**Drive wheel modules for a round robot vacuum, right and left pair**

**Who and why**
- Robot makers and repair shops need a complete drive wheel module that goes into the chassis with a screwdriver.
- We mould small plastic parts and assemble gearmotors. Our mould tools take at most two side slides, and hand soldering is our scarcest labour.

**Volume and cost**
- 100,000 pairs a year.
- Factory cost aim: 8 US dollars a pair.

**Fit in the robot**
- Pocket for each module: 140 long, 88 wide, 62 mm high, wheel excluded. The robot is round, so the pocket's outer wall curves in toward the front.
- Fixings, measured from the front outer screw: a second screw 51.7 mm inboard and 22.9 mm rearward; a 6.4 mm hole for the host's own screw 12.4 mm outboard and 113.7 mm rearward.
- The two front screws, 2.5 mm, must stay with the module when loosened.
- Host socket: six contacts at 1.27 mm pitch, for a board edge 9.2 mm wide and 1.6 mm thick. It may lie 0.25 mm off sideways.
- Supply: 14.4 V, at most 2.2 A a motor; 5 V for sensing.
- The host's odometry expects a 72 mm wheel and 509 pulses a wheel turn.
- Pair mass: at most 400 g.

**Driving**
- Robot 3.4 kg; each drive wheel carries 12 to 15 N.
- At least 0.4 m/s on hard floor; 5 N of steady pull a wheel on carpet.
- A blocked robot must slip its tyres, at grip up to 0.8, before the motors stall.

**Following the floor**
- At least 22 mm of wheel travel, with 5 N or more on the floor throughout.
- On hard floor the brushes' height must not vary with load. Everything but the wheel stays 17 mm clear of the floor.
- Report a dropped wheel within the last 8 mm of travel.

**Life**
- 1,000 driving hours in dust and hair.
- 10,000 lifts off the floor, the wheel snapping down each time.

The designer's answer:

## What the floor asks of one wheel

Positions are in mm from the arm's hinge: x outboard, y forward, z up.

- **Slip:** 15 N × 0.8 × 36 mm = 0.43 N m at the wheel.
- **Steady pull:** 5 N × 36 mm = 0.18 N m.
- **Suspension:** at least 5 N at full drop, yet less than 12 N when raised, so that the lightest robot still settles on a solid stop and keeps its brush height.
- **Lift-off:** the spring throws the wheel down against a stop 10,000 times.

## Choosing how the wheel moves and is driven

| Choice | Alternative | Why it loses |
|---|---|---|
| Trailing arm | Vertical slide with 22 mm of guide | Slip torque loads the guide's ends with 0.43 / 0.022 = 20 N each. At friction 0.2 that is 8 N of drag against about 5 N of spring: it jams |
| Motor and gears in the arm | Motor fixed on the hinge axis | The 27.7 can lifts the hinge to 14 above the underside, and the gears must span 66 instead of 51 |
| Four spur stages | One worm stage | At about 40% efficiency instead of 65% it needs 1.6 times the motor torque for the same pull |
| Pulses from the motor shaft | Pulse ring in the wheel | 509 pulses on a 50 mm ring are 0.31 mm apart, among hair and dust |

The arm is therefore the gearbox. The axle lies 66.3 from the hinge and swings 22.5 degrees, from 13.4 below it to 12.5 above. The wheel rises 26 mm and shifts only 1.4 fore and aft.

The hinge sits low for another reason. Forward pull acts on the arm at floor level, 23.6 below the hinge when raised, and presses the wheel down by 23.6 / 65 = 0.36 N for each newton of pull. A higher hinge would lift the robot off its stop sooner.

## From 8,500 rpm to 509 pulses

A sixteen-pole magnet and a Hall latch give eight pulses a motor turn, so the ratio must be close to 63.6. Six pulses would need 85 : 1 and drive at only 0.35 m/s. Ten would need 51 : 1 and a quarter more motor torque for the same pull.

The stages are 12:29, 14:36, 10:32 and 10:32, together 63.63. The motor is a standard brushed 365 size with 28 mN m and 2 A at stall:

- Stall torque at the wheel: 0.028 × 63.63 × 0.65 = 1.16 N m, or 32 N at the tyre. Slip needs 37% of it.
- Loaded speed: 0.92 × 8,500 / 63.63 = 123 rpm, or 0.46 m/s.

A motor with half the stall torque would slip the tyre at only a quarter of its free speed.

Modules grow from 0.5 to 0.8 along the train. At stall the last pinion's teeth carry about 101 N: 101 / (6.8 × 0.8 × 0.26) = 71 MPa at the root, so this gear is glass-filled nylon, with about 110 MPa when moist. Nylon and acetal alternate, so unlike plastics run together. The pins zigzag and the gears overlap in levels, which keeps the case flat.

## An overhung wheel on two bushes

The wheel's middle is 9 inboard of the first bush, and the bushes are 15 apart. Under 15 N the first bush carries 15 × 24 / 15 = 24 N, or 1 MPa on 6 × 4 mm. Oil-filled bronze takes that easily at this speed. Gear and hub are pressed on hexagons, without lash. At stall the flats bear 27 and 31 MPa.

## Spring, stops and drop switch

The spring pulls rearward on a horn above the hinge. It has 31 coils of 0.7 wire, 7 across: about 0.32 N/mm, with 2 N of initial tension. With 39 coils of 0.8 wire it would press the raised wheel down with 10.4 N instead of 9.3, and 2.5 N of forward pull would lift the lightest robot off its stop. Raised, the hooks bend at about 1,600 MPa, so the spring is wound from music wire, which has about 2,300. Each lift swings them between 1,130 and 1,600, and their fatigue life must still be worked out.

| | Pull | Lever | At the wheel |
|---|---|---|---|
| Dropped | 10.8 N | 30.9 | 5.1 N |
| Raised | 15.3 N | 39.7 | 9.3 N |

The arm's own weight adds about 0.7 N.

A finger on the gear case meets a rib in the housing at full drop. The spring gives up 0.47 N m × 0.39 rad = 0.18 J, and I estimate a blow of 165 N. The finger is 4 thick and 10 deep at its root: 165 × 9.5 × 6 / (4 × 10²) = 24 MPa, against about 42 MPa for ABS in a single pull. Its strength after 10,000 blows isn't shown yet. The same finger presses the drop switch's long lever, so one feature does both jobs. Raised, the gearbox rests on three housing ribs.

## Pieces and how they are made

Only housing, case and cover are handed. All else serves both sides, which halves those tools and serves the cost aim.

| Piece | Material | Process and what it asks |
|---|---|---|
| Housing | ABS | Moulded with two slides; walls 1.3 to 1.5, drafted |
| Gear case, cover | ABS | Moulded, drafted along the shafts; hinge bore drilled |
| First, second, third gear | PA6, acetal, PA6-GF30 | Moulded, parted where wheel meets pinion |
| Output gear | Acetal | Moulded, parted in its web |
| Motor pinion | Brass | Turned and hobbed |
| Axle | Steel 23MnB4 | Headed, hardened, journals ground |
| Hinge pin | Steel C10C | Headed, knurled, zinc plated |
| Hub | PA6-GF30 | Moulded, parted at mid-rim |
| Tyre | NBR | Pressed; two staggered rows of 20 notches, keys inside |
| Spring | Spring steel | Coiled, raised hooks |
| Connector card, encoder board | FR4 | Etched and routed |

Motor, magnet, switch, bushes, dowel pins, shims, clips and screws are bought.

The tyre's bore is moulded at 61.5 and stretched over a 63 rim, 2.4%. Its keys stop it creeping round.

## Seven wires and a floating card

Five wires run from the motor's board past the hinge, close to its axis, so their ends move only 3 to 4 mm as the arm swings. Two more run under the roof to the switch. All end on a card whose tongue enters the host's socket. The card floats 0.3 each way sideways. Each motor lead has a contact finger on both faces, to share 2 A.

## Building and replacing it

1. Solder leads to the switch and motor board; screw the switch into the housing.
2. Press bushes and gear pins; screw the motor into the case.
3. Fit axle and gears with grease, close the cover with three screws, then press on the wheel and clip it.
4. Offer up the arm half raised, so that its finger misses the switch lever, and press in the hinge pin.
5. Hook the spring through the roof hatch.
6. Thread and solder the wires to the card outside the housing, and snap it in.
7. Turn the two captive screws into their keepers.

In service the whole module is exchanged; a worn wheel can also be pulled off once its clip is out.

## Check against the brief

| Target | Verdict |
|---|---|
| Pocket 140 × 88 × 62 | Met: 124 × 79 × 55, with the arm raised and the screws home. The outer side draws in from 56 to 40 at the front; the pocket's curve must be asked of the buyer |
| Fixings, captive screws, socket | Met: 51.7 and 22.9, 12.4 and 113.7; keepers hold the screws' necks; tongue 9.2 × 1.6, 0.3 sideways float against 0.25 |
| 400 g a pair | Met by estimate: 360 g |
| 0.4 m/s | Met: 0.46 m/s |
| 5 N steady pull | Rated 0.23 N m gives 6.4 N; heating to be tested |
| Slip before stall | Met: 12 N against 32 N |
| 14.4 V, 2.2 A | Met at the nominal 2 A at stall; the supplier must keep its spread within 10% |
| 72 mm wheel, 509 pulses | Met: 8 × 63.63 = 509 |
| 22 mm travel | Met: 26 mm |
| 5 N throughout | Met at rest and driving forward: 5.8 N at full drop, with the arm's weight. Missed there in reverse above 1 N of pull, since each newton takes off 49.4 / 64.9 = 0.76 N |
| Constant brush height | Met at rest, even with a spring 10% too strong: 10.0 N, or 10.9 N, against 12 N. Missed above 5.6 N of forward pull a wheel, or above 3 N with such a spring |
| 17 mm clearance | Met: 19.5 mm |
| Drop signal in last 8 mm | Met: about 2 to 6.5 mm before the stop over the switch's tolerance |
| 1,000 hours; 10,000 lifts | To be tested, after the fatigue sums for finger, barrel and hooks |
| Two slides | Met: one from each side of the housing, for its hinge bores; case and cover need none |
| 8 dollars | Not costed, which must be done before release; served by shared parts, moulded gears, headed pins and a standard motor |

Weak spots, all still open:

- With only 12 N on the wheel, a forward pull above (12 - 10.0) / 0.36 = 5.6 N lifts the robot off its stop. With a spring 10% too strong, about 3 N does. This and the miss in reverse must be cured before release: the spring must load the wheel more evenly, at rest with at least 5 + 0.76 × 0.8 × 5 = 8.0 N at full drop and, to allow 5 N of forward pull, at most 12 - 0.36 × 5 = 10.2 N when raised, over its whole tolerance. At the present hooks its pull would have to stay between 15.3 and 15.6 N over 14 mm of stretch, which no coil spring does. Horn and rear post must therefore move, so that the lever shrinks as the wheel rises. Where they fit above the gearbox must still be worked out, and the blow on the lower stop with them. The model doesn't have this change yet.
- The stop's blow also reaches the hinge barrel's root. I estimate 42 MPa in compression there, against about 55 MPa for ABS under one load. Fatigue must be worked out, and the root thickened if it falls short.
- Nothing is sealed with rubber. A stepped lip and a skirt in the hub are meant to keep hair out, and fine dust will still enter. If gears or bushes wear too fast in the 1,000 hours, the axle needs a felt ring.
- Each module has 16 hand-soldered joints. Plugs would save some of that labour, but they cost more and need room. At 3.2 million joints a year, the hours must be set against our solderers'; if they are too few, the motor board needs a plug.

design.py (build123d, millimetres) builds the pieces and their assembly, and ends with product, the parts list, where each made piece names the folder of its shop programs. Its other words: bodies: what moves as one, the first standing still; joins: how the copies of a body hold; joints: a tree, each at 0 in the pose drawn; stops: copies that meet at the end of a range; couples: gears, screws, belts and cables; followers: pushed along until they touch; springs: their two ends; cables: drawn only; order: each copy with the way it comes from, and how far; show: about six seconds of the product at work; stands: false if it is held, hung or bolted down; mounted: what a wall, door or bench holds; hosted: borne by the machine named in part_of; part_of: the larger machine; yearly: how many are made in a year; spec: the ratings, loads, sizes and flows of such a product; drives: what moves each axis. Part 1 of 2:

FILE: design.py
"""A right and a left drive wheel module for a round robot vacuum.

A module's frame: x outboard, y forward, z up, with the origin on the hinge and the wheel dropped.
Handed pieces are drawn for the right module and mirrored. Round pieces are drawn about their own z.
"""

from functools import cache
from math import acos, asin, atan2, cos, degrees, dist, pi, prod, radians, sin, tan

from build123d import *


def polar(centre, radius, angle):
    return centre[0] + radius * cos(radians(angle)), centre[1] + radius * sin(radians(angle))


def bearing(start, end):
    return degrees(atan2(end[1] - start[1], end[0] - start[0]))


# Mouldings
WALL, DRAFT, EDGE, BLEND, LEAD_IN = 1.5, 0.6, 0.6, 0.5, 0.3

# Axes, as (y, z)
HINGE, MOTOR, AXLE = (0, 0), (-18, 6), (-64.9, -13.4)
SWING = 22.5  # 26 mm at the wheel

# Gear train, 63.6 : 1. Each stage: module, pinion's teeth, wheel's teeth
STAGES = (0.5, 12, 29), (0.5, 14, 36), (0.7, 10, 32), (0.8, 10, 32)
PRESSURE_ANGLE = 25
SHIFT, BACKLASH, ROOT_FILLET, TOPPING = 0.15, 0.2, 0.35, 0.1  # in modules; the pinions' tips are topped to keep a land
CENTRES = [module * (small + large) / 2 for module, small, large in STAGES]
PIN_3 = polar(AXLE, CENTRES[3], 38)
PIN_2 = polar(PIN_3, CENTRES[2], 22)
SPAN = dist(PIN_2, MOTOR)
PIN_1 = polar(MOTOR, CENTRES[0], bearing(MOTOR, PIN_2) - degrees(acos((CENTRES[0] ** 2 + SPAN**2 - CENTRES[1] ** 2) / (2 * CENTRES[0] * SPAN))))
TRAIN = MOTOR, PIN_1, PIN_2, PIN_3, AXLE
GEAR_FLOOR, END_PLAY, THRUST_D, GEAR_WEB, GEAR_RIM = 32.6, 0.2, 4.6, 1.6, 1.5
GEAR_LEVELS = (3.6, 6.2), (3.2, 11.8), (7.3, 12.1)  # step and length of each compound gear
SHROUD = 0.8  # the collar that ties the second gear's pinion teeth together at their foot
HUB_SINKS = 0.4, 1.2, 1.6  # each wheel's thrust face lies below its rim, so that the pin's boss reaches into it
GEAR_ENDS = [(GEAR_FLOOR + sink * (n == 1), GEAR_FLOOR + length - sink * (n != 1)) for n, ((_, length), sink) in enumerate(zip(GEAR_LEVELS, HUB_SINKS))]
PIN_D, PIN_FEET, PIN_LENGTHS, GEAR_BORE, PIN_BOSS = 2, (30.4, 30.9, 29.2), (12, 15, 16), 2.1, 2.2
PIN_SEAT, PIN_SLOT, PIN_FREE = 2.04, 0.3, 2.14  # the cover is located by the third pin in a round seat and the first in a slot; the second has play
PINION_X, PINION_WIDTH = 35.8, 3.2
PINION_ROOM, PINION_ROOF = 4.4, 1  # the radius of the cover's relief over the pinion, and the wall that it leaves
OUTPUT_X, OUTPUT_WIDTH, OUTPUT_LENGTH, OUTPUT_HUB, OUTPUT_NOSE, OUTPUT_WEB = GEAR_FLOOR, 6.8, 9.7, 11.6, 7.6, 2.4
PRESS, LIGHT_PRESS, PIN_PRESS = 0.06, 0.04, 0.02  # metal in plastic

# Axle: a hexagon for the hub, the wheel's journal, a hexagon for the output gear and the outer journal
AXLE_DS, RUNNING_FIT = (6, 4), 0.04
JOURNAL_DS = [diameter - RUNNING_FIT for diameter in AXLE_DS]
HUB_HEX, HUB_SHOULDER, HEX, HEX_LENGTH = 5, 26, 7, 5.6
AXLE_START, AXLE_END, TIP_D = 14.2, 46.6, 4.9
GROOVE_X, GROOVE_D, GROOVE_WIDTH, CLIP_D, CLIP_THICK = 15.6, 4, 0.75, 9, 0.7  # the groove takes a DIN 6799 clip, size 4

# Bushes to ISO 2795 and shims to DIN 988, on the wheel's side and in the cover
BUSH_DS, BUSH_LENGTH, BUSH_XS, BUSH_BOSSES, BUSH_LEAD_IN = (9, 7), 4, (28.1, 43), (5.9, 4.6), 0.4
WASHERS, WASHER_DS = (0.3, 0.5), (12, 8)

# Wheel
WHEEL_D, TYRE_WIDTH, WHEEL_X, RIM_D = 72, 16, 21, 63
TYRE_D, TYRE_BORE = WHEEL_D - 1.2, RIM_D - 1.5  # as moulded: the rim stretches it by 2.4%, to the wheel's size
NOTCHES, NOTCH_WIDTH, NOTCH_LENGTH, NOTCH_DEPTH, TREAD_PHASE = 20, 5, 7.3, 2, 11
NOTCH_BLENDS = 0.7, 0.5  # along each notch's floor, and round its closed end
HUB_WIDTH, HUB_WALL, HUB_BOSS, HUB_RIBS, CLIP_RECESS, CLIP_FLOOR = 15.6, 2, 9.4, 10, 21, 16.45
KEYS, KEY_WIDTH, KEY_DEPTH = 10, 5, 0.9

# Motor, with the face of the 365 frame size, and encoder
CAN_D, CAN_LENGTH, MOTOR_FACE, END_CAP = 27.7, 32.6, 29.5, 0.6
SHAFT_D, PILOT_D, MOTOR_SCREW_R, MOTOR_TURN, TAB_R, TAB_HOLE = 2.3, 8, 8, 80, 11.3, 1.8
WAVE, WAVE_D, WAVE_BORE = 0.5, 6, 2.7  # the washer that locks each motor screw
ENCODER_D, ENCODER_X, BOARD = 27, MOTOR_FACE - CAN_LENGTH - END_CAP, 1.6
ENCODER_BORE, ENCODER_PAD_R, ENCODER_PAD_STEP = 8.6, 11.2, 11
STEP_D = 19  # the end cap's step, on which the board's bare back lies
CRIMPS, CRIMP_WIDTH, CRIMP_DEPTH, CRIMP_TURN = 4, 2, 0.7, 75
MAGNET_D, MAGNET_X, MAGNET_LENGTH = 17.5, ENCODER_X - BOARD - 2.3, 3.5

# Gear case and cover
CASE_BACK, SEAM, COVER_FACE, RIM, CASE_DRAFT, LIP = 30.5, 38, 47.2, 1.8, 1, 1
SEAM_KINK, SEAM_SLOPE = -25, 0.2
MOTOR_ROUND, AXLE_ROUND, LOBE, LOBE_R = 15.7, 15.8, (-39, -9.2), 6.3
CASE_SCREWS, SCREW_LOBE, SCREW_BOSS, SCREW_SEAT = [(-37.2, -10.8), (-38.8, 16.3), (-67.3, 2.9)], 3.9, 2.3, 41.6
CROWN, CROWN_R, LIP_PLAY = (-26.9, 11.8), 11, 0.25
NOSE = (36.6, -2), (42.9, -16), (COVER_FACE, -33)  # (x, y) with the wheel raised
BEVEL_Z, BEVEL_SLOPE = AXLE[1] - 5, 0.45
BARREL_R, BARREL_START, BARREL_END, BARREL_BORE = 3.45, 0.2, 29.6, 3.1
CRADLE_IN, CRADLE_OUT = 13.9, 15.5
CRADLE_LAND, CRADLE_RIB = -1.3, (-4.4, -2.6)
SEAT_WEB_R, KNUCKLE_ROOM = 15.2, 0.3  # the motor seat's web toward the hinge, and its gap round the outer knuckle
FINGER_Y, FINGER_TIP, FINGER_WEB, FINGER_DEPTH, FINGER_KNEE, FINGER_FILLET = -20.5, 39.6, 4, 5, 28.5, 8
FINGER_ROOTS, FINGER_BELLY = ((-32, 15), (-8, 8)), (-10, 27)
HORN_THICK, HORN_SEAT = 2.4, (38.8, -25, 32.5)
HORN_ROOTS, HORN_BACKING = (-33, -16.5), 1.4

# Housing
FRONT, REAR, FRONT_FOOT, REAR_FOOT = 6.2, -109.5, 1.3, 3
BOX_END, BOX_SIDE, BOX_FRONT, BOX_REAR, BOX_TOP = -22.7, -7.6, -7, -31.3, 34.3
END_REAR, END_FOOT, BOX_FOOT, ARCH_EDGE = -27, 4.5, 17, 26
STEP_SIDE, STEP_TOP = 13.2, 41
TOWER_SIDE, TOWER_OUT, TOWER_BROW, TOWER_TOP, TOWER_STEP, TOWER_BACK = 20.7, 33.8, 44.7, 46.4, -11, 45.6
GUARD_IN, GUARD_OUT, GUARD_FRONT, GUARD_TOP, GUARD_WALL, GUARD_R = 11.7, 31.9, -35, 51, 1.3, 41
ARCH_R = WHEEL_D / 2 + 0.9
BROW, FACETS = 48.9, ((17.1, GUARD_OUT + 1, 2.6, 0.5), (20.6, 25, 3.2, 1))  # each from, to, high and deep
BAY_TOP, BAY_ROUND, BAY_STEP, BAY_END = 44.8, 4, -39.5, -93.5
BAY_NOSE = (35.6, FRONT), (44.9, -14), (51.6, BAY_STEP - 4)
BAY_FLANK = (53.5, BAY_STEP), (56.2, -68), (55.6, BAY_END)
SKIRT_FRONT, SKIRT_REAR, SKIRT_FOOT, FLANK_FOOT = -53.5, -87.5, -4, 21
WINDOW_X, WINDOW_Y, WINDOW_SILL = 30.5, -13, 32
TAB_THICK, TAB_HOLE_AT, TAB_HOLE_D, TAB_ROUND, EJECTOR = 2, (48.9, -103), 6.4, 2.5, (42.2, -101.6)
TAIL_GAP, TAIL_FOOT = (32, 36.3), 20  # the bay is open between wheel guard and tab
LUG, LUG_R, LUG_FOOT, LUG_TOP = (36.5, 10.7), 3.1, -0.8, 5.8
POST, POST_R, POST_FOOT, POST_SEAT = (-15.2, -12.2), 3.7, 19.5, 27.4
POST_BORE, POST_SINK_D, POST_SINK = 3.1, 6.2, 0.8  # above its keeper the screw runs free: ISO 273, coarse
ROOF_SLOT = -6.8, -1.6, -12.4, -15.6
CATCH_X, CATCH_WIDTH, CATCH_FRONT, CATCH_TOP, CATCH_PARTING, PANEL, PANEL_DEPTH = 6.6, 4.7, 10, 16.9, 12.5, 10.2, 0.55
KNUCKLE_R, KNUCKLE_START, KNUCKLE_GAP, KNUCKLE_END = 4, -7, 29.8, 39.6
HINGE_D, HINGE_LENGTH, HINGE_HEAD_D, HINGE_HEAD = 3, 42, 4.4, 1
KNURL_D, KNURL_CRESTS, KNURL_PITCH, KNURL_LENGTH = 3.2, 3.4, 0.5, 5.5  # a diamond knurl, drawn plain at its blank's size
KNURL_SEAT = KNURL_CRESTS - 0.25  # the crests bite into the inner knuckle and lock the pin endwise
WALL_RIBS, BEAM_FOOT, BEAM_END = (2, 6, 10, 14), 29.5, -24
STOP_XS, STOP_FOOT, STOP_FACE, STOP_TAPER = (29.3, 33.5), 36.5, 1, 5  # the flared rib that the finger meets
REST_YS, REST_END, REST_RIB = (-60.5, -56.5, -52.5), 36.2, 1.4  # the ribs that the raised gearbox meets
ANCHOR, ANCHOR_POST, ANCHOR_BOW, ANCHOR_HEAD, ANCHOR_NECK = (43, -90.4, 36.5), 3, 0.5, (5.8, 1.4), 2.8  # the spring's rear seat
HATCH, POCKET_FRONT, POCKET_FLOOR = (38.6, 47.4, -77, BAY_END - 2), -82, 31.8  # the window through which it is hooked
SPRING_D, SPRING_WIRE, SPRING_COILS, SPRING_TENSION = 7, 0.7, 31, 2  # with its initial tension in N; the robot's weight overcomes it and rests on the upper stop
SPRING_HOOK = 8  # raised hooks keep the coils off the horn's back
SPRING_FREE = (SPRING_COILS + 1) * SPRING_WIRE + 2 * SPRING_HOOK
WIRE_CLIP, WIRE_CLIP_FOOT, WIRE_CLIP_GAP = (3.5, 7.5), 26, 0.7

# Captive screws
CAPTIVE_D, CAPTIVE_LENGTH, NECK_D, NECK_LENGTH, CAPTIVE_HEAD, KEEPER = 2.5, 15, 1.75, 8.3, 4.3, 1.7
CAPTIVE_ZS = [foot - NECK_LENGTH for foot in (LUG_FOOT, POST_SEAT)]  # as shipped: each stands out by its neck, with its thread in its keeper

# Drop switch, subminiature size, with a long spring lever that flexes once the plunger is home.
# Above the case, its tip is free at 6, trips at 4 +-1.2 and is pressed to 1.8
LEVER_PIVOT, LEVER_TIP, LEVER_FREE, LEVER_THICK = (-5.2, 0), (10.4, 1.8), 6, 0.2
LEVER_SWING = round(degrees(asin(LEVER_FREE / dist(LEVER_PIVOT, LEVER_TIP))) - bearing(LEVER_PIVOT, LEVER_TIP), 1)
SWITCH_SIZE, SWITCH_AT, SWITCH_HOLES, SWITCH_HOLE_Y = (12.8, 6.5, 5.8), (21.8, FINGER_Y - LEVER_TIP[1], 34.5), 6.5, -5
SWITCH_HOLE_D, SWITCH_PEG, TERMINAL_PITCH, TERMINAL_LENGTH = 2.1, 2, 5.08, 3.3

# Connector card, about the middle of its lower edge; the tongue fits a 1.27 pitch edge socket for a 1.6 board
CARD_AT, CARD_WIDTH, CARD_SHOULDER, CARD_HEIGHT, FLOAT = (-14.2, -1.4, 11.5), 13.4, 14.3, 23.2, 0.3
TONGUE_WIDTH, FINGER_PITCH, NOTCH_AT, NOTCH_R = 9.2, 1.27, (5.3, 11.2), 1.4
CARD_PAD_PITCH, CARD_PAD_ROWS, WIRE_HOLE, RELIEF_D = 2.3, (3.2, 5.4, 7.8), 0.9, 1.2
HOLDER_FOOT, HOLDER_TOP, CARD_SLOT = 12.5, 23.7, BOARD + FLOAT
BARBS, LEDGE = (1.05, 1.6), 1.6  # on the springy inner jaw and on the stiff outer one
JAW_STAY, JAW_STAY_FOOT = (-10.9, -9.8), 20.5  # the web from the screw post that stiffens the inner jaw's root
WIRE_NOTCH_FRONT, WIRE_NOTCH_FOOT, WIRE_NOTCH_R = 0, 5, 1  # in the rear edge of the holder's outer wall, below the jaw
WIRE_NETS = "GND", "HALL", "+5V", "MOTOR_B", "MOTOR_A"
RELIEFS = [((k - 2) * CARD_PAD_PITCH, CARD_PAD_ROWS[0]) for k in range(5)]  # each wire is threaded through one before it is soldered
SWITCH_PADS = [(x, CARD_PAD_ROWS[2]) for x, _ in RELIEFS[:2]]
CARD_PADS = [(x + CARD_PAD_PITCH / 2, CARD_PAD_ROWS[1]) for x, _ in RELIEFS[:2]] + [(x, CARD_PAD_ROWS[2]) for x, _ in RELIEFS[2:]]
ENCODER_PADS = [polar((0, 0), ENCODER_PAD_R, (k - 2) * ENCODER_PAD_STEP) for k in range(5)]

PLAN, SIDE, FACE = Plane.XY, Plane.YZ, Plane.XZ
BELOW, FAR = -8, 130  # where cuts start and end, clear of a module
LOW = Align.CENTER, Align.CENTER, Align.MIN


def polygon(*corners, bows=None, rounds=None):
    """A closed outline. bows: {n: a point on the arc that follows corner n}; rounds: {n: the radius of corner n}."""
    with BuildSketch() as outline:
        with BuildLine():
            for n, (start, end) in enumerate(zip(corners, corners[1:] + corners[:1])):
                if bows and n in bows:
                    ThreePointArc(start, bows[n], end)
                else:
                    Line(start, end)
        make_face()
        for n, radius in (rounds or {}).items():
            fillet(outline.vertices().sort_by_distance((*corners[n], 0))[0], radius)
    return outline.sketch


def between(u0, u1, v0, v1):
    return polygon((u0, v0), (u1, v0), (u1, v1), (u0, v1))


def disc(centre, radius):
    with BuildSketch() as outline:
        with Locations(centre):
            Circle(radius)
    return outline.sketch


def inset(sketch, wall):
    with BuildSketch() as outline:
        add(sketch)
        offset(amount=-wall, kind=Kind.INTERSECTION)
    return outline.sketch


def belt(rounds, wall=0):
    """The outline that runs anticlockwise over (centre, radius) rounds, less a wall; a negative radius is a hollow."""
    rounds = [(centre, radius - wall) for centre, radius in rounds]
    ways = [bearing(a, b) - degrees(asin((rb - ra) / dist(a, b))) - 90 for (a, ra), (b, rb) in zip(rounds, rounds[1:] + rounds[:1])]
    corners, bows = [], {}
    for n, (centre, radius) in enumerate(rounds):
        sweep = (ways[n] - ways[n - 1]) % 360 - (360 if radius < 0 else 0)
        bows[2 * n] = polar(centre, radius, ways[n - 1] + sweep / 2)
        corners += [polar(centre, radius, ways[n - 1]), polar(centre, radius, ways[n])]
    return polygon(*corners, bows=bows)


def drafted(sketch, plane, start, end, angle=DRAFT, neutral=0):
    """A sketch extruded from start to end. It has its drawn size at neutral, and narrows by angle along the plane's normal."""
    with BuildPart() as block:
        extrude(plane.offset(start) * sketch, end - start)
        if angle:
            draft([face for face in block.faces() if abs(face.normal_at().dot(plane.z_dir)) < 0.5], plane.offset(neutral), angle)
    return block.part


def upright(plan, top, radius=0, profile=None, only=None):
    """A block of the housing: drafted, its top edges (or only the one nearest a point) rounded, and cut to a side profile."""
    with BuildPart() as block:
        add(drafted(plan, PLAN, BELOW, top))
        edges = block.edges().group_by(Axis.Z)[-1]
        if radius:
            fillet(edges.sort_by_distance((*only, top))[0] if only else edges, radius)
        if profile:
            extrude(SIDE * profile, FAR, both=True, mode=Mode.INTERSECT)
    return block.part


def hanging(plan, foot, top):
    """A rib or boss under the housing's roof, drawn at its foot."""
    return drafted(plan, PLAN, foot, top, -DRAFT, foot)


def raised(point):
    """Where a point of the arm lies when the wheel is pushed in."""
    return polar(HINGE, dist(HINGE, point), bearing(HINGE, point) - SWING)


def mirrored(piece):
    with BuildPart() as left:
        add(piece)
        mirror(about=SIDE, mode=Mode.REPLACE)
    return left.part


# ---------------------------------------------------------------- Housing


def housing_bays(wall):
    """Tower, gearbox bays and wheel guard: their outsides, or with a wall the rooms in them."""
    shrink = lambda sketch, by=wall: inset(sketch, by) if wall else sketch
    tower = between(TOWER_SIDE, TOWER_OUT, FRONT, BAY_STEP)
    brow = polygon((FRONT + 2, 2 * BELOW), (FRONT + 2, TOWER_BROW), (TOWER_STEP, TOWER_TOP), (TOWER_STEP - 0.8, TOWER_BACK), (-FAR, TOWER_BACK), (-FAR, 2 * BELOW))
    nose = polygon((TOWER_SIDE + 4, FRONT), BAY_NOSE[0], BAY_NOSE[2], (TOWER_SIDE + 4, BAY_NOSE[2][1]), bows={1: BAY_NOSE[1]})
    side = GUARD_OUT - GUARD_WALL
    flank = polygon((side, BAY_STEP), BAY_FLANK[0], BAY_FLANK[2], (42.5, BAY_END), (38, REAR), (side, REAR), bows={1: BAY_FLANK[1]}, rounds={3: TAB_ROUND})
    tail = polygon((0, 2 * BELOW), (0, GUARD_TOP), (BAY_END + 5, GUARD_TOP), (REAR - 2, 22), (REAR - 2, 2 * BELOW), bows={2: (-104, 38)})
    guard = between(GUARD_IN, GUARD_OUT, GUARD_FRONT, REAR - 2)
    hood = polygon((0, 2 * BELOW), (0, GUARD_TOP - 5), (-60, GUARD_TOP), (REAR + 0.55, GUARD_TOP), (REAR - 0.2, 2 * BELOW), rounds={3: GUARD_R})
    return [
        upright(shrink(tower), TOWER_TOP + 2, profile=shrink(brow)),
        upright(shrink(nose), BAY_TOP - wall, BAY_ROUND - wall, only=BAY_NOSE[1]),
        upright(shrink(flank), BAY_TOP - wall, BAY_ROUND - wall, shrink(tail), BAY_FLANK[1]),
        upright(shrink(guard, GUARD_WALL), GUARD_TOP + 2, profile=shrink(hood, GUARD_WALL)),
    ]


@cache
def housing_rooms():
    """All that is open from below: the rooms, and the reliefs that give each wall its lower edge."""
    inner, roof, notch = FRONT - WALL, BOX_TOP - WALL, CARD_AT[2] + NOTCH_AT[1]
    with BuildPart() as rooms:
        add(housing_bays(WALL))
        # Motor box, open toward the card; its rear wall bends in round the screw post
        end, rear = BOX_END + WALL, BOX_REAR + WALL
        add(upright(polygon((BOX_SIDE - 1, inner), (WINDOW_X, inner), (WINDOW_X, BOX_REAR - 8), (STEP_SIDE, BOX_REAR - 8), (STEP_SIDE, rear), (-6, rear), (-17, -19.5), (end, -25), (end, BOX_FRONT + 1), (BOX_SIDE - 1, BOX_FRONT + 1)), roof))
        add(upright(polygon((-16.9, -22), (-4.5, BOX_REAR - 2), (end, BOX_REAR - 2), (end, -27.6)), roof))
        add(upright(between(STEP_SIDE + WALL, WINDOW_X, inner, BAY_STEP + WALL), STEP_TOP - WALL))
        # Lower edges
        add(upright(between(BOX_END - 6, BAY_FLANK[1][0] - 8, FRONT + 10, REAR - 6), 0))
        add(upright(between(0, KNUCKLE_GAP, FRONT + 2, 0), FRONT_FOOT))
        add(upright(between(BOX_END - 2, BOX_END + 4, BOX_FRONT + 1, BOX_REAR), END_FOOT))
        add(upright(between(end, STEP_SIDE + 3, -18, BAY_STEP), BOX_FOOT))
        add(upright(between(GUARD_IN - 3, BAY_FLANK[1][0] + 4, SKIRT_REAR, REAR - 4), REAR_FOOT))
        add(upright(between(*TAIL_GAP, REAR + 3, REAR - 4), TAIL_FOOT))
        add(upright(between(GUARD_OUT - 3, GUARD_OUT + 3, BOX_REAR, AXLE[0] - AXLE_ROUND - 4.5), BOX_TOP))
        add(upright(between(BOX_END - 2, KNUCKLE_START, FRONT + 2, BOX_FRONT - 0.6), notch))
        hub = raised(AXLE)
        arch = polygon((hub[0] + ARCH_R + 1, BELOW), polar(hub, ARCH_R, 3), polar(hub, ARCH_R, 172), (hub[0] - ARCH_R - 3.3, BELOW), bows={1: polar(hub, ARCH_R, 90)})
        blunt = between(BOX_REAR - 1, rear + 1, BELOW, ARCH_EDGE)  # the arch leaves the rear wall a square edge
        extrude(SIDE.offset(GUARD_IN - 3) * (arch + blunt), WHEEL_X - GUARD_IN + 3)
        front, back = -KNUCKLE_R - 0.3, SKIRT_REAR - 0.3
        skirt = polygon((front + 0.2, BELOW), (front, 2), (-7, 8), (-20, FLANK_FOOT), (SKIRT_FRONT + 0.4, FLANK_FOOT), (SKIRT_FRONT, SKIRT_FOOT), (SKIRT_REAR, SKIRT_FOOT), (back, REAR_FOOT), (back - 4, REAR_FOOT), (back - 4.5, BELOW), rounds={5: 3, 6: 3})
        extrude(SIDE.offset(TOWER_OUT) * skirt, 26)
        # The shallow panel under the catch
        with BuildPart(mode=Mode.PRIVATE) as panel:
            add(drafted(between(CATCH_X - PANEL / 2, CATCH_X + PANEL / 2, FRONT - PANEL_DEPTH, CATCH_FRONT + 2), PLAN, BELOW, CATCH_PARTING, neutral=CATCH_PARTING))
            fillet(panel.edges().group_by(Axis.Z)[-1].filter_by(Axis.Y), 1)
        add(panel.part)
    return rooms.part


def wing_slots():
    """The openings in the pocket's floor under the wings of the spring's post."""
    x, y, z = ANCHOR
    top = z + ANCHOR_NECK / 2
    return drafted(between(x - ANCHOR_POST, x + ANCHOR_POST, y + ANCHOR_BOW, y + ANCHOR_POST), PLAN, POCKET_FLOOR - WALL, top, neutral=top)


@cache
def housing_windows():
    """All that is open from above: the windows over the knuckles, the spring's seats and the wire clip, and the screws' counterbores."""
    top, inner = GUARD_TOP + 2, FRONT - WALL - 0.4
    well = lambda plan, foot: drafted(plan, PLAN, foot, top, -DRAFT, foot)
    with BuildPart() as windows:
        add(well(polygon((WINDOW_X, FRONT + 2), (52, FRONT + 2), (52, WINDOW_Y), (KNUCKLE_GAP - 0.7, WINDOW_Y), (KNUCKLE_GAP - 0.7, inner), (WINDOW_X, inner)), WINDOW_SILL))
        add(well(between(BOX_SIDE - 2, 0.7, inner + 0.2, -KNUCKLE_R - 0.8), HOLDER_TOP))
        add(well(between(*HATCH), POCKET_FLOOR) - wing_slots())
        add(well(between(*WIRE_CLIP, BOX_REAR + WALL + 0.5, BOX_REAR + 4), WIRE_CLIP_FOOT + WALL))
        add(well(between(*ROOF_SLOT), BOX_TOP - WALL))
        add(well(belt([(LUG, LUG_R - 1.3), ((33.6, FRONT + 1.1), 0.8)]), LUG_FOOT + KEEPER))
        add(well(disc(POST, POST_BORE / 2), POST_SEAT + KEEPER))
        add(well(disc(POST, POST_SINK_D / 2), BOX_TOP - POST_SINK))
        add(well(disc((-15.7, -18.6), 0.9), BOX_TOP - WALL))
    return windows.part


def knuckle(start, end, cheeks):
    """A hinge eye, tied to the front wall by cheeks."""
    cheek = polygon((0, 0), polar(HINGE, KNUCKLE_R - 0.05, -70), (FRONT, -1.7), (FRONT, 0), (FRONT - 0.3, KNUCKLE_R - 0.5), (0, KNUCKLE_R - 0.5))
    with BuildPart() as eye:
        extrude(SIDE.offset(start) * disc(HINGE, KNUCKLE_R), end - start)
        extrude(SIDE.offset(start) * polygon((0, 0), (KNUCKLE_R, 0), (KNUCKLE_R, 3), (FRONT - 1, 3), (FRONT - 1, KNUCKLE_R - 0.5), (0, KNUCKLE_R - 0.5)), end - start)
        for a, b in cheeks:
            extrude(SIDE.offset(a) * cheek, b - a)
    return eye.part


def card_holder():
    """Two walls, each with a barb and a ledge whose faces have no draft, and the tabs on which the card floats."""
    x, back, notch = CARD_AT[0], CARD_AT[1], CARD_AT[2] + NOTCH_AT[1]
    face, half = back + CARD_SLOT, CARD_WIDTH / 2 + FLOAT
    with BuildPart() as holder:
        for way, root, barb in zip((-1, 1), (BOX_FRONT - 1, back - 1), BARBS):
            edge, out = x + way * half, x + way * (half + (1.4 if way < 0 else 0.7))
            hook, ledge = edge - way * barb, edge - way * LEDGE
            heel = [(edge, back - 1.5), (edge, root), (out, root)] if way < 0 else [(out, root)]
            jaw = polygon((out, face + 2.4), (edge + way * 0.3, face + 2.4), (hook, face + 0.4), (hook, face + 0.11), (edge, face + 0.11), (edge, back - 0.11), (ledge, back - 0.11), (ledge, back - 1), *heel)
            add(drafted(jaw, PLAN, HOLDER_FOOT, HOLDER_TOP, -DRAFT, notch))
            for tip, side, deep in ((hook, face, 0.3), (ledge, back, -0.3)):
                extrude(PLAN.offset(HOLDER_FOOT) * between(tip + way * 0.15, edge + way * 0.3, side, side + deep), HOLDER_TOP - HOLDER_FOOT, dir=(0, 0, 1))
            with BuildSketch(FACE.offset(-face)):
                add(disc((x + way * NOTCH_AT[0], notch), NOTCH_R - FLOAT))
                add(between(x + way * NOTCH_AT[0], edge + way * 0.4, notch - NOTCH_R + FLOAT, notch + NOTCH_R - FLOAT))
            extrude(amount=face - back + 0.8)
        edge = x + half
        extrude(FACE.offset(1 - FRONT) * polygon((KNUCKLE_START, 0), (edge, notch), (edge, HOLDER_TOP), (edge + 0.95, HOLDER_TOP), (edge + 1.2, 0)), FRONT - back)
    return holder.part


def wire_notch(start=KNUCKLE_START - 1):
    """Room for the wires and their bead on the encoder board, whose rim swings in beside the holder's wall as the wheel rises."""
    rear = CARD_AT[1] - 2
    outline = polygon((rear, WIRE_NOTCH_FOOT), (WIRE_NOTCH_FRONT, WIRE_NOTCH_FOOT), (WIRE_NOTCH_FRONT, HOLDER_FOOT), (rear, HOLDER_FOOT), rounds={1: WIRE_NOTCH_R, 2: WIRE_NOTCH_R})
    return drafted(outline, SIDE, start, KNUCKLE_START + WALL, 0)


@cache
def make_right_housing():
    roof, inner = BOX_TOP - WALL + 0.5, FRONT - WALL
    with BuildPart() as housing:
        # Outside: motor box, step, tower, gearbox bays and wheel guard
        add(upright(polygon((BOX_SIDE, FRONT), (TOWER_SIDE + 2, FRONT), (TOWER_SIDE + 2, GUARD_FRONT - 2), (GUARD_IN, GUARD_FRONT - 2), (GUARD_IN, BOX_REAR), (POST[0], BOX_REAR), (POST[0] - 0.5, END_REAR - 0.8), (BOX_END, END_REAR), (BOX_END, BOX_FRONT), (BOX_SIDE, BOX_FRONT)), BOX_TOP, EDGE))
        add(upright(between(STEP_SIDE, TOWER_SIDE + 4, FRONT, GUARD_FRONT - 2), STEP_TOP, EDGE))
        add(housing_bays(0))
        # Ribs on the roofs
        add(upright(between(3.2, STEP_SIDE + 1, -19.4, -21), BOX_TOP + 0.9))
        add(upright(between(TOWER_SIDE, TOWER_SIDE + 1.8, FRONT, TOWER_STEP), TOWER_TOP))
        # Rear tab, with its ejector's mark, and front lug
        add(drafted(polygon((36, BAY_END + 1), (BAY_FLANK[2][0] - 0.1, BAY_END + 1), (52.8, REAR - 0.5), (36, REAR - 0.5), rounds={2: 5}), PLAN, REAR_FOOT, REAR_FOOT + TAB_THICK, 0))
        lug = belt([(LUG, LUG_R), ((31.4, FRONT - 0.7), 0.6), ((35.6, 4), 0.6)])
        add(drafted(lug, PLAN, 0, LUG_TOP))
        add(housing_rooms(), mode=Mode.SUBTRACT)
        add(drafted(lug, PLAN, LUG_FOOT, 0, 0))
        extrude(PLAN.offset(REAR_FOOT) * disc(EJECTOR, 2.9), 0.2, mode=Mode.SUBTRACT)
        # Sloping facets on the guard's brow
        face = GUARD_FRONT - BROW * tan(radians(DRAFT))
        for start, end, height, depth in FACETS:
            extrude(SIDE.offset(start) * polygon((face + 0.1, BROW - height), (face - depth, BROW + 0.5), (face + 0.1, BROW + 0.5)), end - start, mode=Mode.SUBTRACT)
        # Hinge knuckles, and the pads that back them
        add(knuckle(KNUCKLE_START, 0, [(KNUCKLE_START, -5.4), (-1.9, 0)]))
        with BuildPart(mode=Mode.PRIVATE) as outer:
            add(knuckle(KNUCKLE_GAP, KNUCKLE_END, [(KNUCKLE_GAP, KNUCKLE_END)]))
            add(drafted(polygon((0, FRONT + 1), (34.4, FRONT + 1), (KNUCKLE_END, -KNUCKLE_R - 1), (0, -KNUCKLE_R - 1)), PLAN, BELOW, 8, 0), mode=Mode.INTERSECT)
        add(outer.part)
        add(drafted(between(KNUCKLE_START + 0.2, 0, inner - 0.8, inner + 0.6), PLAN, 3, BOX_TOP - 0.5))
        add(drafted(polygon((KNUCKLE_GAP, inner - 0.8), (33.9, inner - 0.8), (37.9, -KNUCKLE_R), (KNUCKLE_END, -KNUCKLE_R), (35, inner + 0.6), (KNUCKLE_GAP, inner + 0.6)), PLAN, 1, WINDOW_SILL))
        # A pad keeps the wall whole behind the panel, and ribs lead the inner knuckle's load along the roof
        add(hanging(between(CATCH_X - PANEL / 2 - 0.7, CATCH_X + PANEL / 2 + 0.7, inner - PANEL_DEPTH, inner + 0.2), FRONT_FOOT, roof))
        gusset = polygon((FRONT, KNUCKLE_R + 0.6), (inner, KNUCKLE_R + 0.6), (1, 7), (0.7, 17), (-3.5, 26.5), (-9, BEAM_FOOT), (BEAM_END + 3, BEAM_FOOT), (BEAM_END, roof), (FRONT, roof))
        for x in WALL_RIBS:
            with BuildPart(mode=Mode.PRIVATE) as rib:
                add(hanging(between(x - 0.45, x + 0.45, inner + 0.2, BEAM_END), KNUCKLE_R, roof))
                extrude(SIDE * gusset, FAR, mode=Mode.INTERSECT)
            add(rib.part)
        # The catch that locates the front in the chassis
        left, right = CATCH_X - CATCH_WIDTH / 2, CATCH_X + CATCH_WIDTH / 2
        with BuildPart(mode=Mode.PRIVATE) as catch:
            add(drafted(between(left, right, inner + 0.5, CATCH_FRONT), PLAN, CATCH_PARTING, CATCH_TOP, neutral=CATCH_PARTING))
            fillet(catch.edges().group_by(Axis.Z)[-1], EDGE)
            add(drafted(between(left, right, inner + 0.5, CATCH_FRONT), PLAN, 6, CATCH_PARTING, -DRAFT, CATCH_PARTING))
            extrude(SIDE * polygon((FRONT, 5), (FRONT, 6.7), (CATCH_FRONT + 1, 11.5), (CATCH_FRONT + 1, 5)), FAR, mode=Mode.SUBTRACT)
            add(drafted(between(left + 1.1, right - 1.1, inner, CATCH_FRONT - 1.1), PLAN, 5, CATCH_TOP - WALL, neutral=6), mode=Mode.SUBTRACT)
        add(catch.part)
        add(card_holder())
        add(wire_notch(), mode=Mode.SUBTRACT)
        # The clip that keeps the switch's wires under the roof, off motor and tyre
        add(hanging(between(*WIRE_CLIP, BOX_REAR + 4, BOX_REAR + 5.2), WIRE_CLIP_FOOT, roof))
        lip, back, shelf = BOX_REAR + WALL + 0.3 + WIRE_CLIP_GAP, BOX_REAR + 4.2, WIRE_CLIP_FOOT + WALL
        extrude(SIDE.offset(WIRE_CLIP[0] + 0.1) * polygon((back, WIRE_CLIP_FOOT), (back, shelf), (lip, shelf), (lip, shelf - 0.5)), WIRE_CLIP[1] - WIRE_CLIP[0] - 0.2)
        # Screw post with its ribs
        add(hanging(disc(POST, POST_R), POST_FOOT, roof))
        add(hanging(between(POST[0] - 0.8, POST[0] + 0.8, POST[1] - 3, POST[1] - 5.4), POST_FOOT, roof))
        add(hanging(polygon((POST[0] + 3, POST[1] + 0.4), (-8.2, BOX_FRONT - 2), (-8.2, BOX_FRONT - 0.5), (-9.6, BOX_FRONT - 0.5), (POST[0] + 2.4, POST[1] + 1.8)), 25, roof))
        add(hanging(between(BOX_END + 1, POST[0] - 2, *JAW_STAY), JAW_STAY_FOOT, roof))
        add(drafted(disc(POST, 2.5), PLAN, POST_FOOT, POST_SEAT, neutral=POST_FOOT), mode=Mode.SUBTRACT)
        # Seats of the drop switch: a peg and a screw boss
        seat, y = SWITCH_AT[2] + SWITCH_SIZE[2] / 2, SWITCH_AT[1] + SWITCH_HOLE_Y
        peg, boss = (SWITCH_AT[0] - SWITCH_HOLES / 2, y), (SWITCH_AT[0] + SWITCH_HOLES / 2, y)
        add(hanging(disc(peg, 1.6), seat, STEP_TOP - 1))
        add(drafted(disc(peg, SWITCH_PEG / 2), PLAN, seat - 2.8, seat, 0))
        add(hanging(disc(boss, 2), seat, TOWER_BACK - 1))
        add(hanging(between(TOWER_SIDE + 1, GUARD_OUT - 1, y - 1.3, y + 1.3), seat + 0.4, TOWER_BACK - 1))
        add(drafted(disc(boss, 0.85), PLAN, seat, TOWER_BACK - 1.2, neutral=seat), mode=Mode.SUBTRACT)
        # The arm's lower stop, whose web runs back into the guard's wall, and its upper stop
        web, face = (GUARD_OUT - 1.45, GUARD_OUT + 0.05), FINGER_Y - 0.02
        sides = [[(x, face), (x, face - STOP_FACE), (neck, face - STOP_TAPER)] for x, neck in zip(STOP_XS, web)]
        add(drafted(polygon(*sides[0], *reversed(sides[1])), PLAN, STOP_FOOT, TOWER_BACK - 1, -DRAFT, FINGER_TIP))
        add(hanging(between(*web, face - STOP_FACE, BAY_STEP - 3), STOP_FOOT, BAY_TOP - 0.4))
        with BuildPart(mode=Mode.PRIVATE) as rests:
            for y in REST_YS:
                add(hanging(between(GUARD_OUT - 0.8, REST_END, y - REST_RIB / 2, y + REST_RIB / 2), BOX_TOP - 3, BAY_TOP - 1))
            add(drafted(belt([(raised(centre), radius) for centre, radius in CASE_ROUNDS]), SIDE, CASE_BACK, SEAM, -CASE_DRAFT, SEAM), mode=Mode.SUBTRACT)
        add(rests.part)
        # The pocket round the spring's rear end
        left, right, rear = HATCH[0] - WALL, HATCH[1] + WALL, BAY_END + 1
        pocket = polygon((left, POCKET_FRONT), (right, POCKET_FRONT), (right, rear), (left + 5, rear), (left + 3.6, HATCH[3] + 0.3), (left, HATCH[3] + 0.3))
        add(hanging(pocket, POCKET_FLOOR - WALL, BAY_TOP - 1) - wing_slots())
        # Windows and holes
        add(housing_windows(), mode=Mode.SUBTRACT)
        brow, sill = ((TOWER_SIDE + WINDOW_X) / 2, FRONT, TOWER_BROW), ((WINDOW_X + BAY_NOSE[0][0]) / 2, FRONT, WINDOW_SILL)
        fillet([housing.edges().sort_by_distance(point)[0] for point in (brow, sill)], BLEND)
        # The spring's open post, its stay, and the head whose wings keep the hook down
        x, y, z = ANCHOR
        half, back, front, neck = ANCHOR_POST / 2, y + ANCHOR_BOW, y + ANCHOR_POST, (z - ANCHOR_NECK / 2, z + ANCHOR_NECK / 2)
        post = polygon((x - half, back), (x + half, back), (x + half, front + 0.1), (x - half, front + 0.1), bows={0: (x, y)})
        extrude(PLAN.offset(POCKET_FLOOR - WALL) * post, neck[1] + ANCHOR_HEAD[1] - POCKET_FLOOR + WALL, dir=(0, 0, 1))
        add(drafted(between(x - half + 0.2, x + half - 0.2, back, rear), PLAN, POCKET_FLOOR, neck[0], neutral=neck[0]))
        with BuildSketch(PLAN.offset(neck[1])), Locations((x, (back + front) / 2)):
            RectangleRounded(ANCHOR_HEAD[0], front - back, 0.4)
        extrude(amount=ANCHOR_HEAD[1])
        for centre, foot in ((LUG, LUG_FOOT), (POST, POST_SEAT)):
            extrude(PLAN.offset(foot) * disc(centre, 0.4 * CAPTIVE_D), KEEPER, mode=Mode.SUBTRACT)
        extrude(PLAN.offset(REAR_FOOT) * disc(TAB_HOLE_AT, TAB_HOLE_D / 2), TAB_THICK, mode=Mode.SUBTRACT)
        add(knuckle_bores(), mode=Mode.SUBTRACT)
    return housing.part


def knuckle_bores(beyond=2):
    """The inner knuckle grips the pin's knurl, and the outer one guides its tip."""
    with BuildPart() as inner:
        extrude(SIDE.offset(KNUCKLE_START - beyond) * disc(HINGE, HINGE_HEAD_D / 2 + 0.1), HINGE_HEAD + beyond)
        add(bore(HINGE, KNURL_SEAT, KNUCKLE_START + HINGE_HEAD, 0.5))
    return inner.part, drafted(disc(HINGE, HINGE_D / 2 + 0.03), SIDE, KNUCKLE_GAP - 0.5, KNUCKLE_END + beyond, 0)


def make_left_housing():
    return mirrored(make_right_housing())


# ---------------------------------------------------------------- Gear case and cover

CASE_ROUNDS = [
    ((-7.4, -2.2), 2.5), ((-16, 19.5), 2.5), (CROWN, CROWN_R), (CASE_SCREWS[1], SCREW_LOBE), (CASE_SCREWS[2], SCREW_LOBE), (AXLE, AXLE_ROUND),
    ((-43, -18.4), -2), (LOBE, LOBE_R), ((-30.6, -9.1), -1.2), (MOTOR, MOTOR_ROUND),
]  # fmt: skip


def behind_seam(more=0):
    """All on the wheel's side of the seam, which slants in toward the nose."""
    x = SEAM + more
    return drafted(polygon((-20, 20), (x + SEAM_SLOPE * (SEAM_KINK - 20), 20), (x, SEAM_KINK), (x, -FAR), (-20, -FAR)), PLAN, -60, 60, 0)


def sector(start, end):
    """A length of the motor's cradle, between two angles."""
    ends = [polar(MOTOR, r, a) for r, a in ((CRADLE_OUT, start), (CRADLE_OUT, end), (CRADLE_IN, end), (CRADLE_IN, start))]
    return polygon(*ends, bows={0: polar(MOTOR, CRADLE_OUT, (start + end) / 2), 2: polar(MOTOR, CRADLE_IN, (start + end) / 2)})


def bore(centre, diameter, mouth, floor, lead=LEAD_IN, angle=0):
    """A hole along x, with a lead-in at its mouth; with an angle it narrows from there."""
    way, r = (1 if floor > mouth else -1), diameter / 2
    narrow = r - abs(floor - mouth) * tan(radians(angle))
    with BuildPart() as hole:
        revolve(Pos(0, *centre) * polygon((mouth, 0), (mouth, r + lead), (mouth + way * lead, r), (floor, narrow), (floor, 0)), Axis((0, *centre), (1, 0, 0)))
    return hole.part


@cache
def case_room():
    return drafted(belt(CASE_ROUNDS, RIM), SIDE, CASE_BACK + WALL, SEAM + 3, -CASE_DRAFT, SEAM)


def finger_outline():
    (rear, heel), toe = FINGER_ROOTS
    ramp = rear, FINGER_KNEE - (FINGER_Y - rear) * tan(radians(35))
    return polygon((rear, heel), toe, (FINGER_Y + FINGER_DEPTH, FINGER_TIP), (FINGER_Y, FINGER_TIP), (FINGER_Y, FINGER_KNEE), ramp, bows={1: FINGER_BELLY}, rounds={2: 1, 4: FINGER_FILLET})


@cache
def make_right_gear_case():
    floor, outward = CASE_BACK + WALL, bearing(MOTOR, HINGE)
    with BuildPart() as case:
        # Shell
        add(drafted(belt(CASE_ROUNDS), SIDE, CASE_BACK, SEAM + 1, -CASE_DRAFT, SEAM))
        fillet(case.faces().sort_by(Axis.X)[0].edges(), 0.4)
        # Behind the finger and the gusset the wall is drafted the other way
        with BuildPart(mode=Mode.PRIVATE) as nose:
            add(drafted(belt(CASE_ROUNDS), SIDE, MOTOR_FACE, SEAM + 1, CASE_DRAFT, SEAM))
            extrude(SIDE * (between(FINGER_Y - 0.5, 0, -1.3, BOX_TOP) + between(FINGER_ROOTS[0][0] - 0.5, 0, FINGER_ROOTS[0][1] - 0.5, BOX_TOP)), COVER_FACE, mode=Mode.INTERSECT)
        add(nose.part)
        # The finger that works the switch and meets the lower stop stands in line with the floor, on a wide, blended root
        add(drafted(finger_outline(), SIDE, MOTOR_FACE, MOTOR_FACE + FINGER_WEB, neutral=MOTOR_FACE))
        add(behind_seam(), mode=Mode.INTERSECT)
        with BuildPart(mode=Mode.PRIVATE) as lip:
            extrude(SIDE.offset(floor) * belt(CASE_ROUNDS, RIM / 2 + 0.1), SEAM - floor + 2)
            add(behind_seam(LIP), mode=Mode.INTERSECT)
        add(lip.part)
        # Motor seat, cradle and hinge barrel
        with BuildPart(mode=Mode.PRIVATE) as motor_seat:
            add(drafted(belt(CASE_ROUNDS, 0.05), SIDE, MOTOR_FACE, floor, -CASE_DRAFT, SEAM))
            add(drafted(disc(MOTOR, MOTOR_ROUND + 0.4), SIDE, MOTOR_FACE, floor, -CASE_DRAFT, floor), mode=Mode.INTERSECT)
            add(drafted(disc(AXLE, ARCH_R), SIDE, MOTOR_FACE, floor, CASE_DRAFT, MOTOR_FACE), mode=Mode.SUBTRACT)
        add(motor_seat.part)
        with BuildPart(mode=Mode.PRIVATE) as cradle:
            with BuildSketch(mode=Mode.PRIVATE) as section:
                add(sector(230, 360 + outward + 8))
                add(disc(HINGE, BARREL_R))
                add(polygon(*[polar(MOTOR, r, outward + a) for r, a in ((14.5, -8), (18, -8), (18, 7), (14.5, 7))]))
                add(between(*CRADLE_RIB, CRADLE_LAND, 0.5))
            add(drafted(section.sketch, SIDE, BARREL_START, BARREL_END, -DRAFT, BARREL_END))
            add(drafted(sector(90, 177), SIDE, BARREL_START, BARREL_END, -DRAFT, BARREL_END))
            extrude(polygon((-1, -6.3), (6.2, -6.4), (16.5, -35), (-1, -35), bows={1: (11.6, -17)}), 30, both=True, mode=Mode.SUBTRACT)
            add(drafted(between(-7, CRADLE_RIB[0] + 0.4, CRADLE_LAND, BELOW), SIDE, -1, 6.1, DRAFT, BARREL_START), mode=Mode.SUBTRACT)
        add(cradle.part)
        with BuildPart(mode=Mode.PRIVATE) as gusset:  # ties the barrel to the seat
            add(drafted(belt([(HINGE, BARREL_R - 0.1), (MOTOR, CRADLE_OUT - 0.1)]), SIDE, BARREL_END - 2.4, BARREL_END, -CASE_DRAFT, BARREL_END))
            extrude(SIDE * between(MOTOR[0] - 1, FRONT, 1, BOX_TOP), SEAM, mode=Mode.INTERSECT)
            add(drafted(disc(MOTOR, CRADLE_IN + 0.1), SIDE, BARREL_END - 3, SEAM, CASE_DRAFT, BARREL_END), mode=Mode.SUBTRACT)
        add(gusset.part)
        with BuildPart(mode=Mode.PRIVATE) as web:  # carries the seat on to the gusset and the barrel's root
            add(drafted(disc(MOTOR, SEAT_WEB_R), SIDE, MOTOR_FACE, floor, CASE_DRAFT, MOTOR_FACE))
            extrude(SIDE * between(MOTOR[0], FRONT, CRADLE_LAND, BOX_TOP), SEAM, mode=Mode.INTERSECT)
            add(drafted(disc(HINGE, KNUCKLE_R + KNUCKLE_ROOM), SIDE, MOTOR_FACE, floor, -CASE_DRAFT, MOTOR_FACE), mode=Mode.SUBTRACT)
        add(web.part)
        add(case_room(), mode=Mode.SUBTRACT)
        # Bosses for the pins, the bush and the screws
        for centre, foot in zip((PIN_2, PIN_3), PIN_FEET[1:]):
            add(drafted(disc(centre, PIN_BOSS), SIDE, foot - 1, floor, -CASE_DRAFT, CASE_BACK))
        for centre, foot, (start, _) in zip(TRAIN[1:4], PIN_FEET, GEAR_ENDS):
            extrude(SIDE.offset(floor) * disc(centre, PIN_BOSS), start - END_PLAY - floor)
            add(bore(centre, PIN_D - PIN_PRESS, start - END_PLAY, foot, 0.2), mode=Mode.SUBTRACT)
        add(drafted(disc(AXLE, BUSH_BOSSES[0]), SIDE, BUSH_XS[0] - 1.2, floor, -CASE_DRAFT, CASE_BACK))
        add(bore(AXLE, BUSH_DS[0] - PRESS, floor, BUSH_XS[0], BUSH_LEAD_IN), mode=Mode.SUBTRACT)
        extrude(SIDE * disc(AXLE, AXLE_DS[0] / 2 + 0.3), floor, mode=Mode.SUBTRACT)
        for centre in CASE_SCREWS:
            add(drafted(disc(centre, SCREW_BOSS), SIDE, floor, SEAM, CASE_DRAFT, SEAM))
            add(bore(centre, 1.8, SEAM, floor - 0.8, angle=DRAFT), mode=Mode.SUBTRACT)
        # The motor's pilot and screws, and the hinge bore
        add(bore(MOTOR, PILOT_D + 0.15, MOTOR_FACE, floor), mode=Mode.SUBTRACT)
        for angle in (MOTOR_TURN, MOTOR_TURN + 180):
            extrude(SIDE.offset(MOTOR_FACE) * disc(polar(MOTOR, MOTOR_SCREW_R, angle), 1.45), floor - MOTOR_FACE, mode=Mode.SUBTRACT)
        for mouth in (BARREL_START, BARREL_END):
            add(bore(HINGE, BARREL_BORE, mouth, (BARREL_START + BARREL_END) / 2), mode=Mode.SUBTRACT)
    return case.part


def cover_body(wall):
    """The cover's outside, or with a wall its room: the nose follows the robot's round edge, and the axle end is bevelled to clear the floor."""
    nose = polygon((20, NOSE[0][1]), NOSE[0], NOSE[2], (COVER_FACE, -FAR), (20, -FAR), bows={1: NOSE[1]})
    bevel = polygon((20, 40), (COVER_FACE + 4, 40), (COVER_FACE + 4, BEVEL_Z + 4 / BEVEL_SLOPE), (COVER_FACE - 20 * BEVEL_SLOPE, BEVEL_Z - 20), (20, BEVEL_Z - 20))
    with BuildPart() as body:
        add(drafted(belt(CASE_ROUNDS, RIM if wall else 0), SIDE, CASE_BACK, COVER_FACE + 2, CASE_DRAFT, SEAM))
        for plane, profile in ((PLAN.rotated((SWING, 0, 0)), nose), (FACE, bevel)):
            extrude(plane * (inset(profile, wall) if wall else profile), FAR, both=True, mode=Mode.INTERSECT)
    return body.part


def cover_rebate():
    """The step that takes the case's lip, with play on both its sides and above it."""
    with BuildPart() as rebate:
        extrude(SIDE.offset(CASE_BACK) * (belt(CASE_ROUNDS, RIM / 2 - 0.1) - belt(CASE_ROUNDS, RIM + LIP_PLAY)), 12)
        add(behind_seam(LIP + LIP_PLAY), mode=Mode.INTERSECT)
    return rebate.part

@cache
def make_right_gear_cover():
    roof, (_, y, z) = COVER_FACE - WALL, HORN_SEAT
    with BuildPart() as cover:
        add(cover_body(0))
        fillet(cover.edges().filter_by(lambda edge: (edge @ 0.5).X > CASE_BACK + 1 and abs((edge % 0.5).X) < 0.8), BLEND)
        # The horn that the spring pulls on, thicker below its neck
        (rear, front), foot = HORN_ROOTS, CROWN[1] + CROWN_R - 5
        outline = polygon((front, foot), (y + 1.7, z - 1.5), (y, z - 0.7), (y, z + 0.7), (y + 2.5, z + 2), (y + 2.5, z + 5.3), (y - 0.3, z + 4.6), (y - 3.6, z + 1), (y - 3.6, z - 4), (rear, foot + 3), (rear, foot), rounds={5: 0.8, 6: 1, 8: 4})
        backing = polygon((front - 5.5, foot), (y + 1.2, z - 1.8), (y - 3.2, z - 1.8), (y - 3.2, z - 4.2), (rear + 0.6, foot + 2.8), (rear + 0.6, foot))
        for shape, thick in ((outline, HORN_THICK), (backing, HORN_THICK + HORN_BACKING)):
            with BuildPart(mode=Mode.PRIVATE) as horn:
                add(drafted(shape, SIDE, SEAM - 3, SEAM + thick, DRAFT, SEAM))
                add(behind_seam(thick), mode=Mode.INTERSECT)
            add(horn.part)
        add(cover_body(WALL), mode=Mode.SUBTRACT)
        # A relief in the roof leaves the pinion room for the motor's end play
        with BuildPart(mode=Mode.PRIVATE) as relief:
            add(drafted(disc(MOTOR, PINION_ROOM), SIDE, PINION_X, COVER_FACE, CASE_DRAFT, PINION_X + PINION_WIDTH))
            add(cover_body(PINION_ROOF), mode=Mode.INTERSECT)
        add(relief.part, mode=Mode.SUBTRACT)
        # Bosses for the pins and the screws
        with BuildPart(mode=Mode.PRIVATE) as bosses:
            for centre, (_, end) in zip(TRAIN[1:4], GEAR_ENDS):
                add(drafted(disc(centre, PIN_BOSS), SIDE, end + END_PLAY, COVER_FACE, -CASE_DRAFT, SEAM))
            for centre in CASE_SCREWS:
                add(drafted(disc(centre, SCREW_BOSS), SIDE, SEAM, COVER_FACE, -CASE_DRAFT, SEAM))
                add(drafted(disc(centre, SCREW_BOSS + 1.1), SIDE, SCREW_SEAT - WALL, COVER_FACE, -CASE_DRAFT, SCREW_SEAT))
            add(cover_body(0.7), mode=Mode.INTERSECT)
        add(bosses.part)
        add(cover_rebate(), mode=Mode.SUBTRACT)
        add(behind_seam(), mode=Mode.SUBTRACT)
        for centre, (_, end), foot, pin, (width, slot) in zip(TRAIN[1:4], GEAR_ENDS, PIN_FEET, PIN_LENGTHS, ((PIN_SEAT, PIN_SLOT), (PIN_FREE, 0), (PIN_SEAT, 0))):
            mouth = end + END_PLAY
            with BuildPart(mode=Mode.PRIVATE) as socket:
                with BuildSketch(SIDE.offset(mouth)), Locations(centre):
                    SlotOverall(width + slot, width, rotation=bearing(PIN_3, PIN_1)) if slot else Circle(width / 2)
                extrude(amount=foot + pin + 0.3 - mouth)
                extrude(socket.faces().sort_by(Axis.X)[0], 0.2, taper=-45)
            add(socket.part, mode=Mode.SUBTRACT)
        for centre in CASE_SCREWS:
            add(drafted(disc(centre, SCREW_BOSS), SIDE, SCREW_SEAT, COVER_FACE + 1, -CASE_DRAFT, SCREW_SEAT), mode=Mode.SUBTRACT)
            add(drafted(disc(centre, 1.25), SIDE, SEAM, SCREW_SEAT, neutral=SEAM), mode=Mode.SUBTRACT)
        # The closed boss of the outer bush
        mouth, end = BUSH_XS[1] + 0.5, BUSH_XS[1] + BUSH_LENGTH
        extrude(SIDE.offset(mouth) * disc(AXLE, BUSH_BOSSES[1]), end + 1.1 - mouth)
        chamfer(cover.faces().sort_by(Axis.X)[-1].edges(), EDGE)
        add(bore(AXLE, BUSH_DS[1] - PRESS, mouth, end, BUSH_LEAD_IN), mode=Mode.SUBTRACT)
    return cover.part


def make_left_gear_case():
    return mirrored(make_right_gear_case())


def make_left_gear_cover():
    return mirrored(make_right_gear_cover())


# ---------------------------------------------------------------- Gears and axle


def teeth(module, count, shift, topping=0):
    """An involute spur outline with filleted roots and a tooth on +x."""
    angle, pitch = radians(PRESSURE_ANGLE), module * count / 2
    base, root, tip = pitch * cos(angle), pitch - module * (1.25 - shift), pitch + module * (1 + shift - topping)
    involute = lambda a: tan(a) - a
    half_gap = lambda r: 180 / count - degrees((pi / 2 + 2 * shift * tan(angle) - BACKLASH / 2) / count + involute(angle) - involute(acos(min(base / r, 1))))
    radii = [root + (tip + 0.1 * module - root) * k / 8 for k in range(9)]
    at = lambda r, side: polar((0, 0), r, side * half_gap(r))
    with BuildSketch() as gap:
        with BuildLine():
            for side in (-1, 1):
                Spline([at(r, side) for r in radii])
            ThreePointArc(at(root, -1), (root, 0), at(root, 1))
            ThreePointArc(at(radii[-1], -1), (radii[-1], 0), at(radii[-1], 1))
        make_face()
        fillet(gap.vertices().sort_by(Axis.X)[:2], ROOT_FILLET * module)
    with BuildSketch() as outline:
        Circle(tip)
        with PolarLocations(0, count, 180 / count):
            add(gap.sketch, mode=Mode.SUBTRACT)
    return outline.sketch


def pinion_teeth(stage):
    return teeth(STAGES[stage][0], STAGES[stage][1], SHIFT, TOPPING)


def wheel_teeth(stage):
    return teeth(STAGES[stage][0], STAGES[stage][2], -SHIFT)


def root_radius(stage):
    return STAGES[stage][0] * (STAGES[stage][2] / 2 - 1.25 - SHIFT)


def recess(inner, outer, face, depth, sink=0):
    """A ring sunk into a gear's web, with the hub inside it sunk less; a negative depth goes down."""
    lean, hub = abs(depth) * 0.1, face + sink * depth / abs(depth)
    middle = [(inner, hub), (0, hub), (0, face)] if sink else [(inner, face)]
    with BuildPart() as ring:
        revolve(FACE * polygon((outer, face), (outer - lean, face + depth), (inner + lean, face + depth), *middle, rounds={1: 0.3, 2: 0.3}), Axis.Z)
    return ring.part


def compound_gear(stage, wheel_on_top, shroud=0):
    """The wheel of one stage and the pinion of the next. It runs on the pinion's end and on the hub in the wheel's recess."""
    step, length = GEAR_LEVELS[stage]
    face, way = (length, -1) if wheel_on_top else (0, 1)
    with BuildPart() as gear:
        extrude(PLAN.offset(min(face, step)) * wheel_teeth(stage), abs(step - face))
        extrude(PLAN.offset(0 if wheel_on_top else step) * pinion_teeth(stage + 1), step if wheel_on_top else length - step)
        if shroud:
            module, count, _ = STAGES[stage + 1]
            add(drafted(disc((0, 0), module * (count / 2 + 1 + SHIFT)), PLAN, step, step + shroud, 15, step + shroud))
        add(recess(THRUST_D / 2, root_radius(stage) - GEAR_RIM, face, way * (abs(step - face) - GEAR_WEB), HUB_SINKS[stage]), mode=Mode.SUBTRACT)
        Cylinder(GEAR_BORE / 2, length, align=LOW, mode=Mode.SUBTRACT)
        chamfer(gear.edges().filter_by(GeomType.CIRCLE).filter_by(lambda edge: abs(edge.radius - GEAR_BORE / 2) < 0.01), 0.2)
    return gear.part


def make_first_gear():
    return compound_gear(0, True)


def make_second_gear():
    return compound_gear(1, False, SHROUD)


def make_third_gear():
    return compound_gear(2, True)


def hexagon(across_flats):
    with BuildSketch() as outline:
        RegularPolygon(across_flats / 2, 6, major_radius=False)
    return outline.sketch


def make_output_gear():
    """Pressed on the axle's hexagon as far as its shoulder, and centred by the ground journal."""
    depth = (OUTPUT_WIDTH - OUTPUT_WEB) / 2
    with BuildPart() as gear:
        extrude(wheel_teeth(3), OUTPUT_WIDTH)
        add(drafted(disc((0, 0), OUTPUT_NOSE / 2), PLAN, OUTPUT_WIDTH, OUTPUT_LENGTH, neutral=OUTPUT_LENGTH))
        for face, way in ((0, 1), (OUTPUT_WIDTH, -1)):
            add(recess(OUTPUT_HUB / 2, root_radius(3) - 2, face, way * depth), mode=Mode.SUBTRACT)
        extrude(hexagon(HEX - LIGHT_PRESS), HEX_LENGTH, mode=Mode.SUBTRACT)
        chamfer(gear.edges().filter_by(GeomType.LINE).group_by(Axis.Z)[0].sort_by_distance((0, 0, 0))[:6], LEAD_IN)
        Cylinder((JOURNAL_DS[1] - PRESS) / 2, OUTPUT_LENGTH, align=LOW, mode=Mode.SUBTRACT)
    return gear.part


PINION_BORE = SHAFT_D - 0.02


def make_pinion():
    with BuildPart() as pinion:
        extrude(pinion_teeth(0), PINION_WIDTH)
        Cylinder(PINION_BORE / 2, PINION_WIDTH, align=LOW, mode=Mode.SUBTRACT)
        chamfer(pinion.edges().filter_by(GeomType.CIRCLE).sort_by(SortBy.RADIUS)[:2].sort_by(Axis.Z)[-1], 0.2)
    return pinion.part
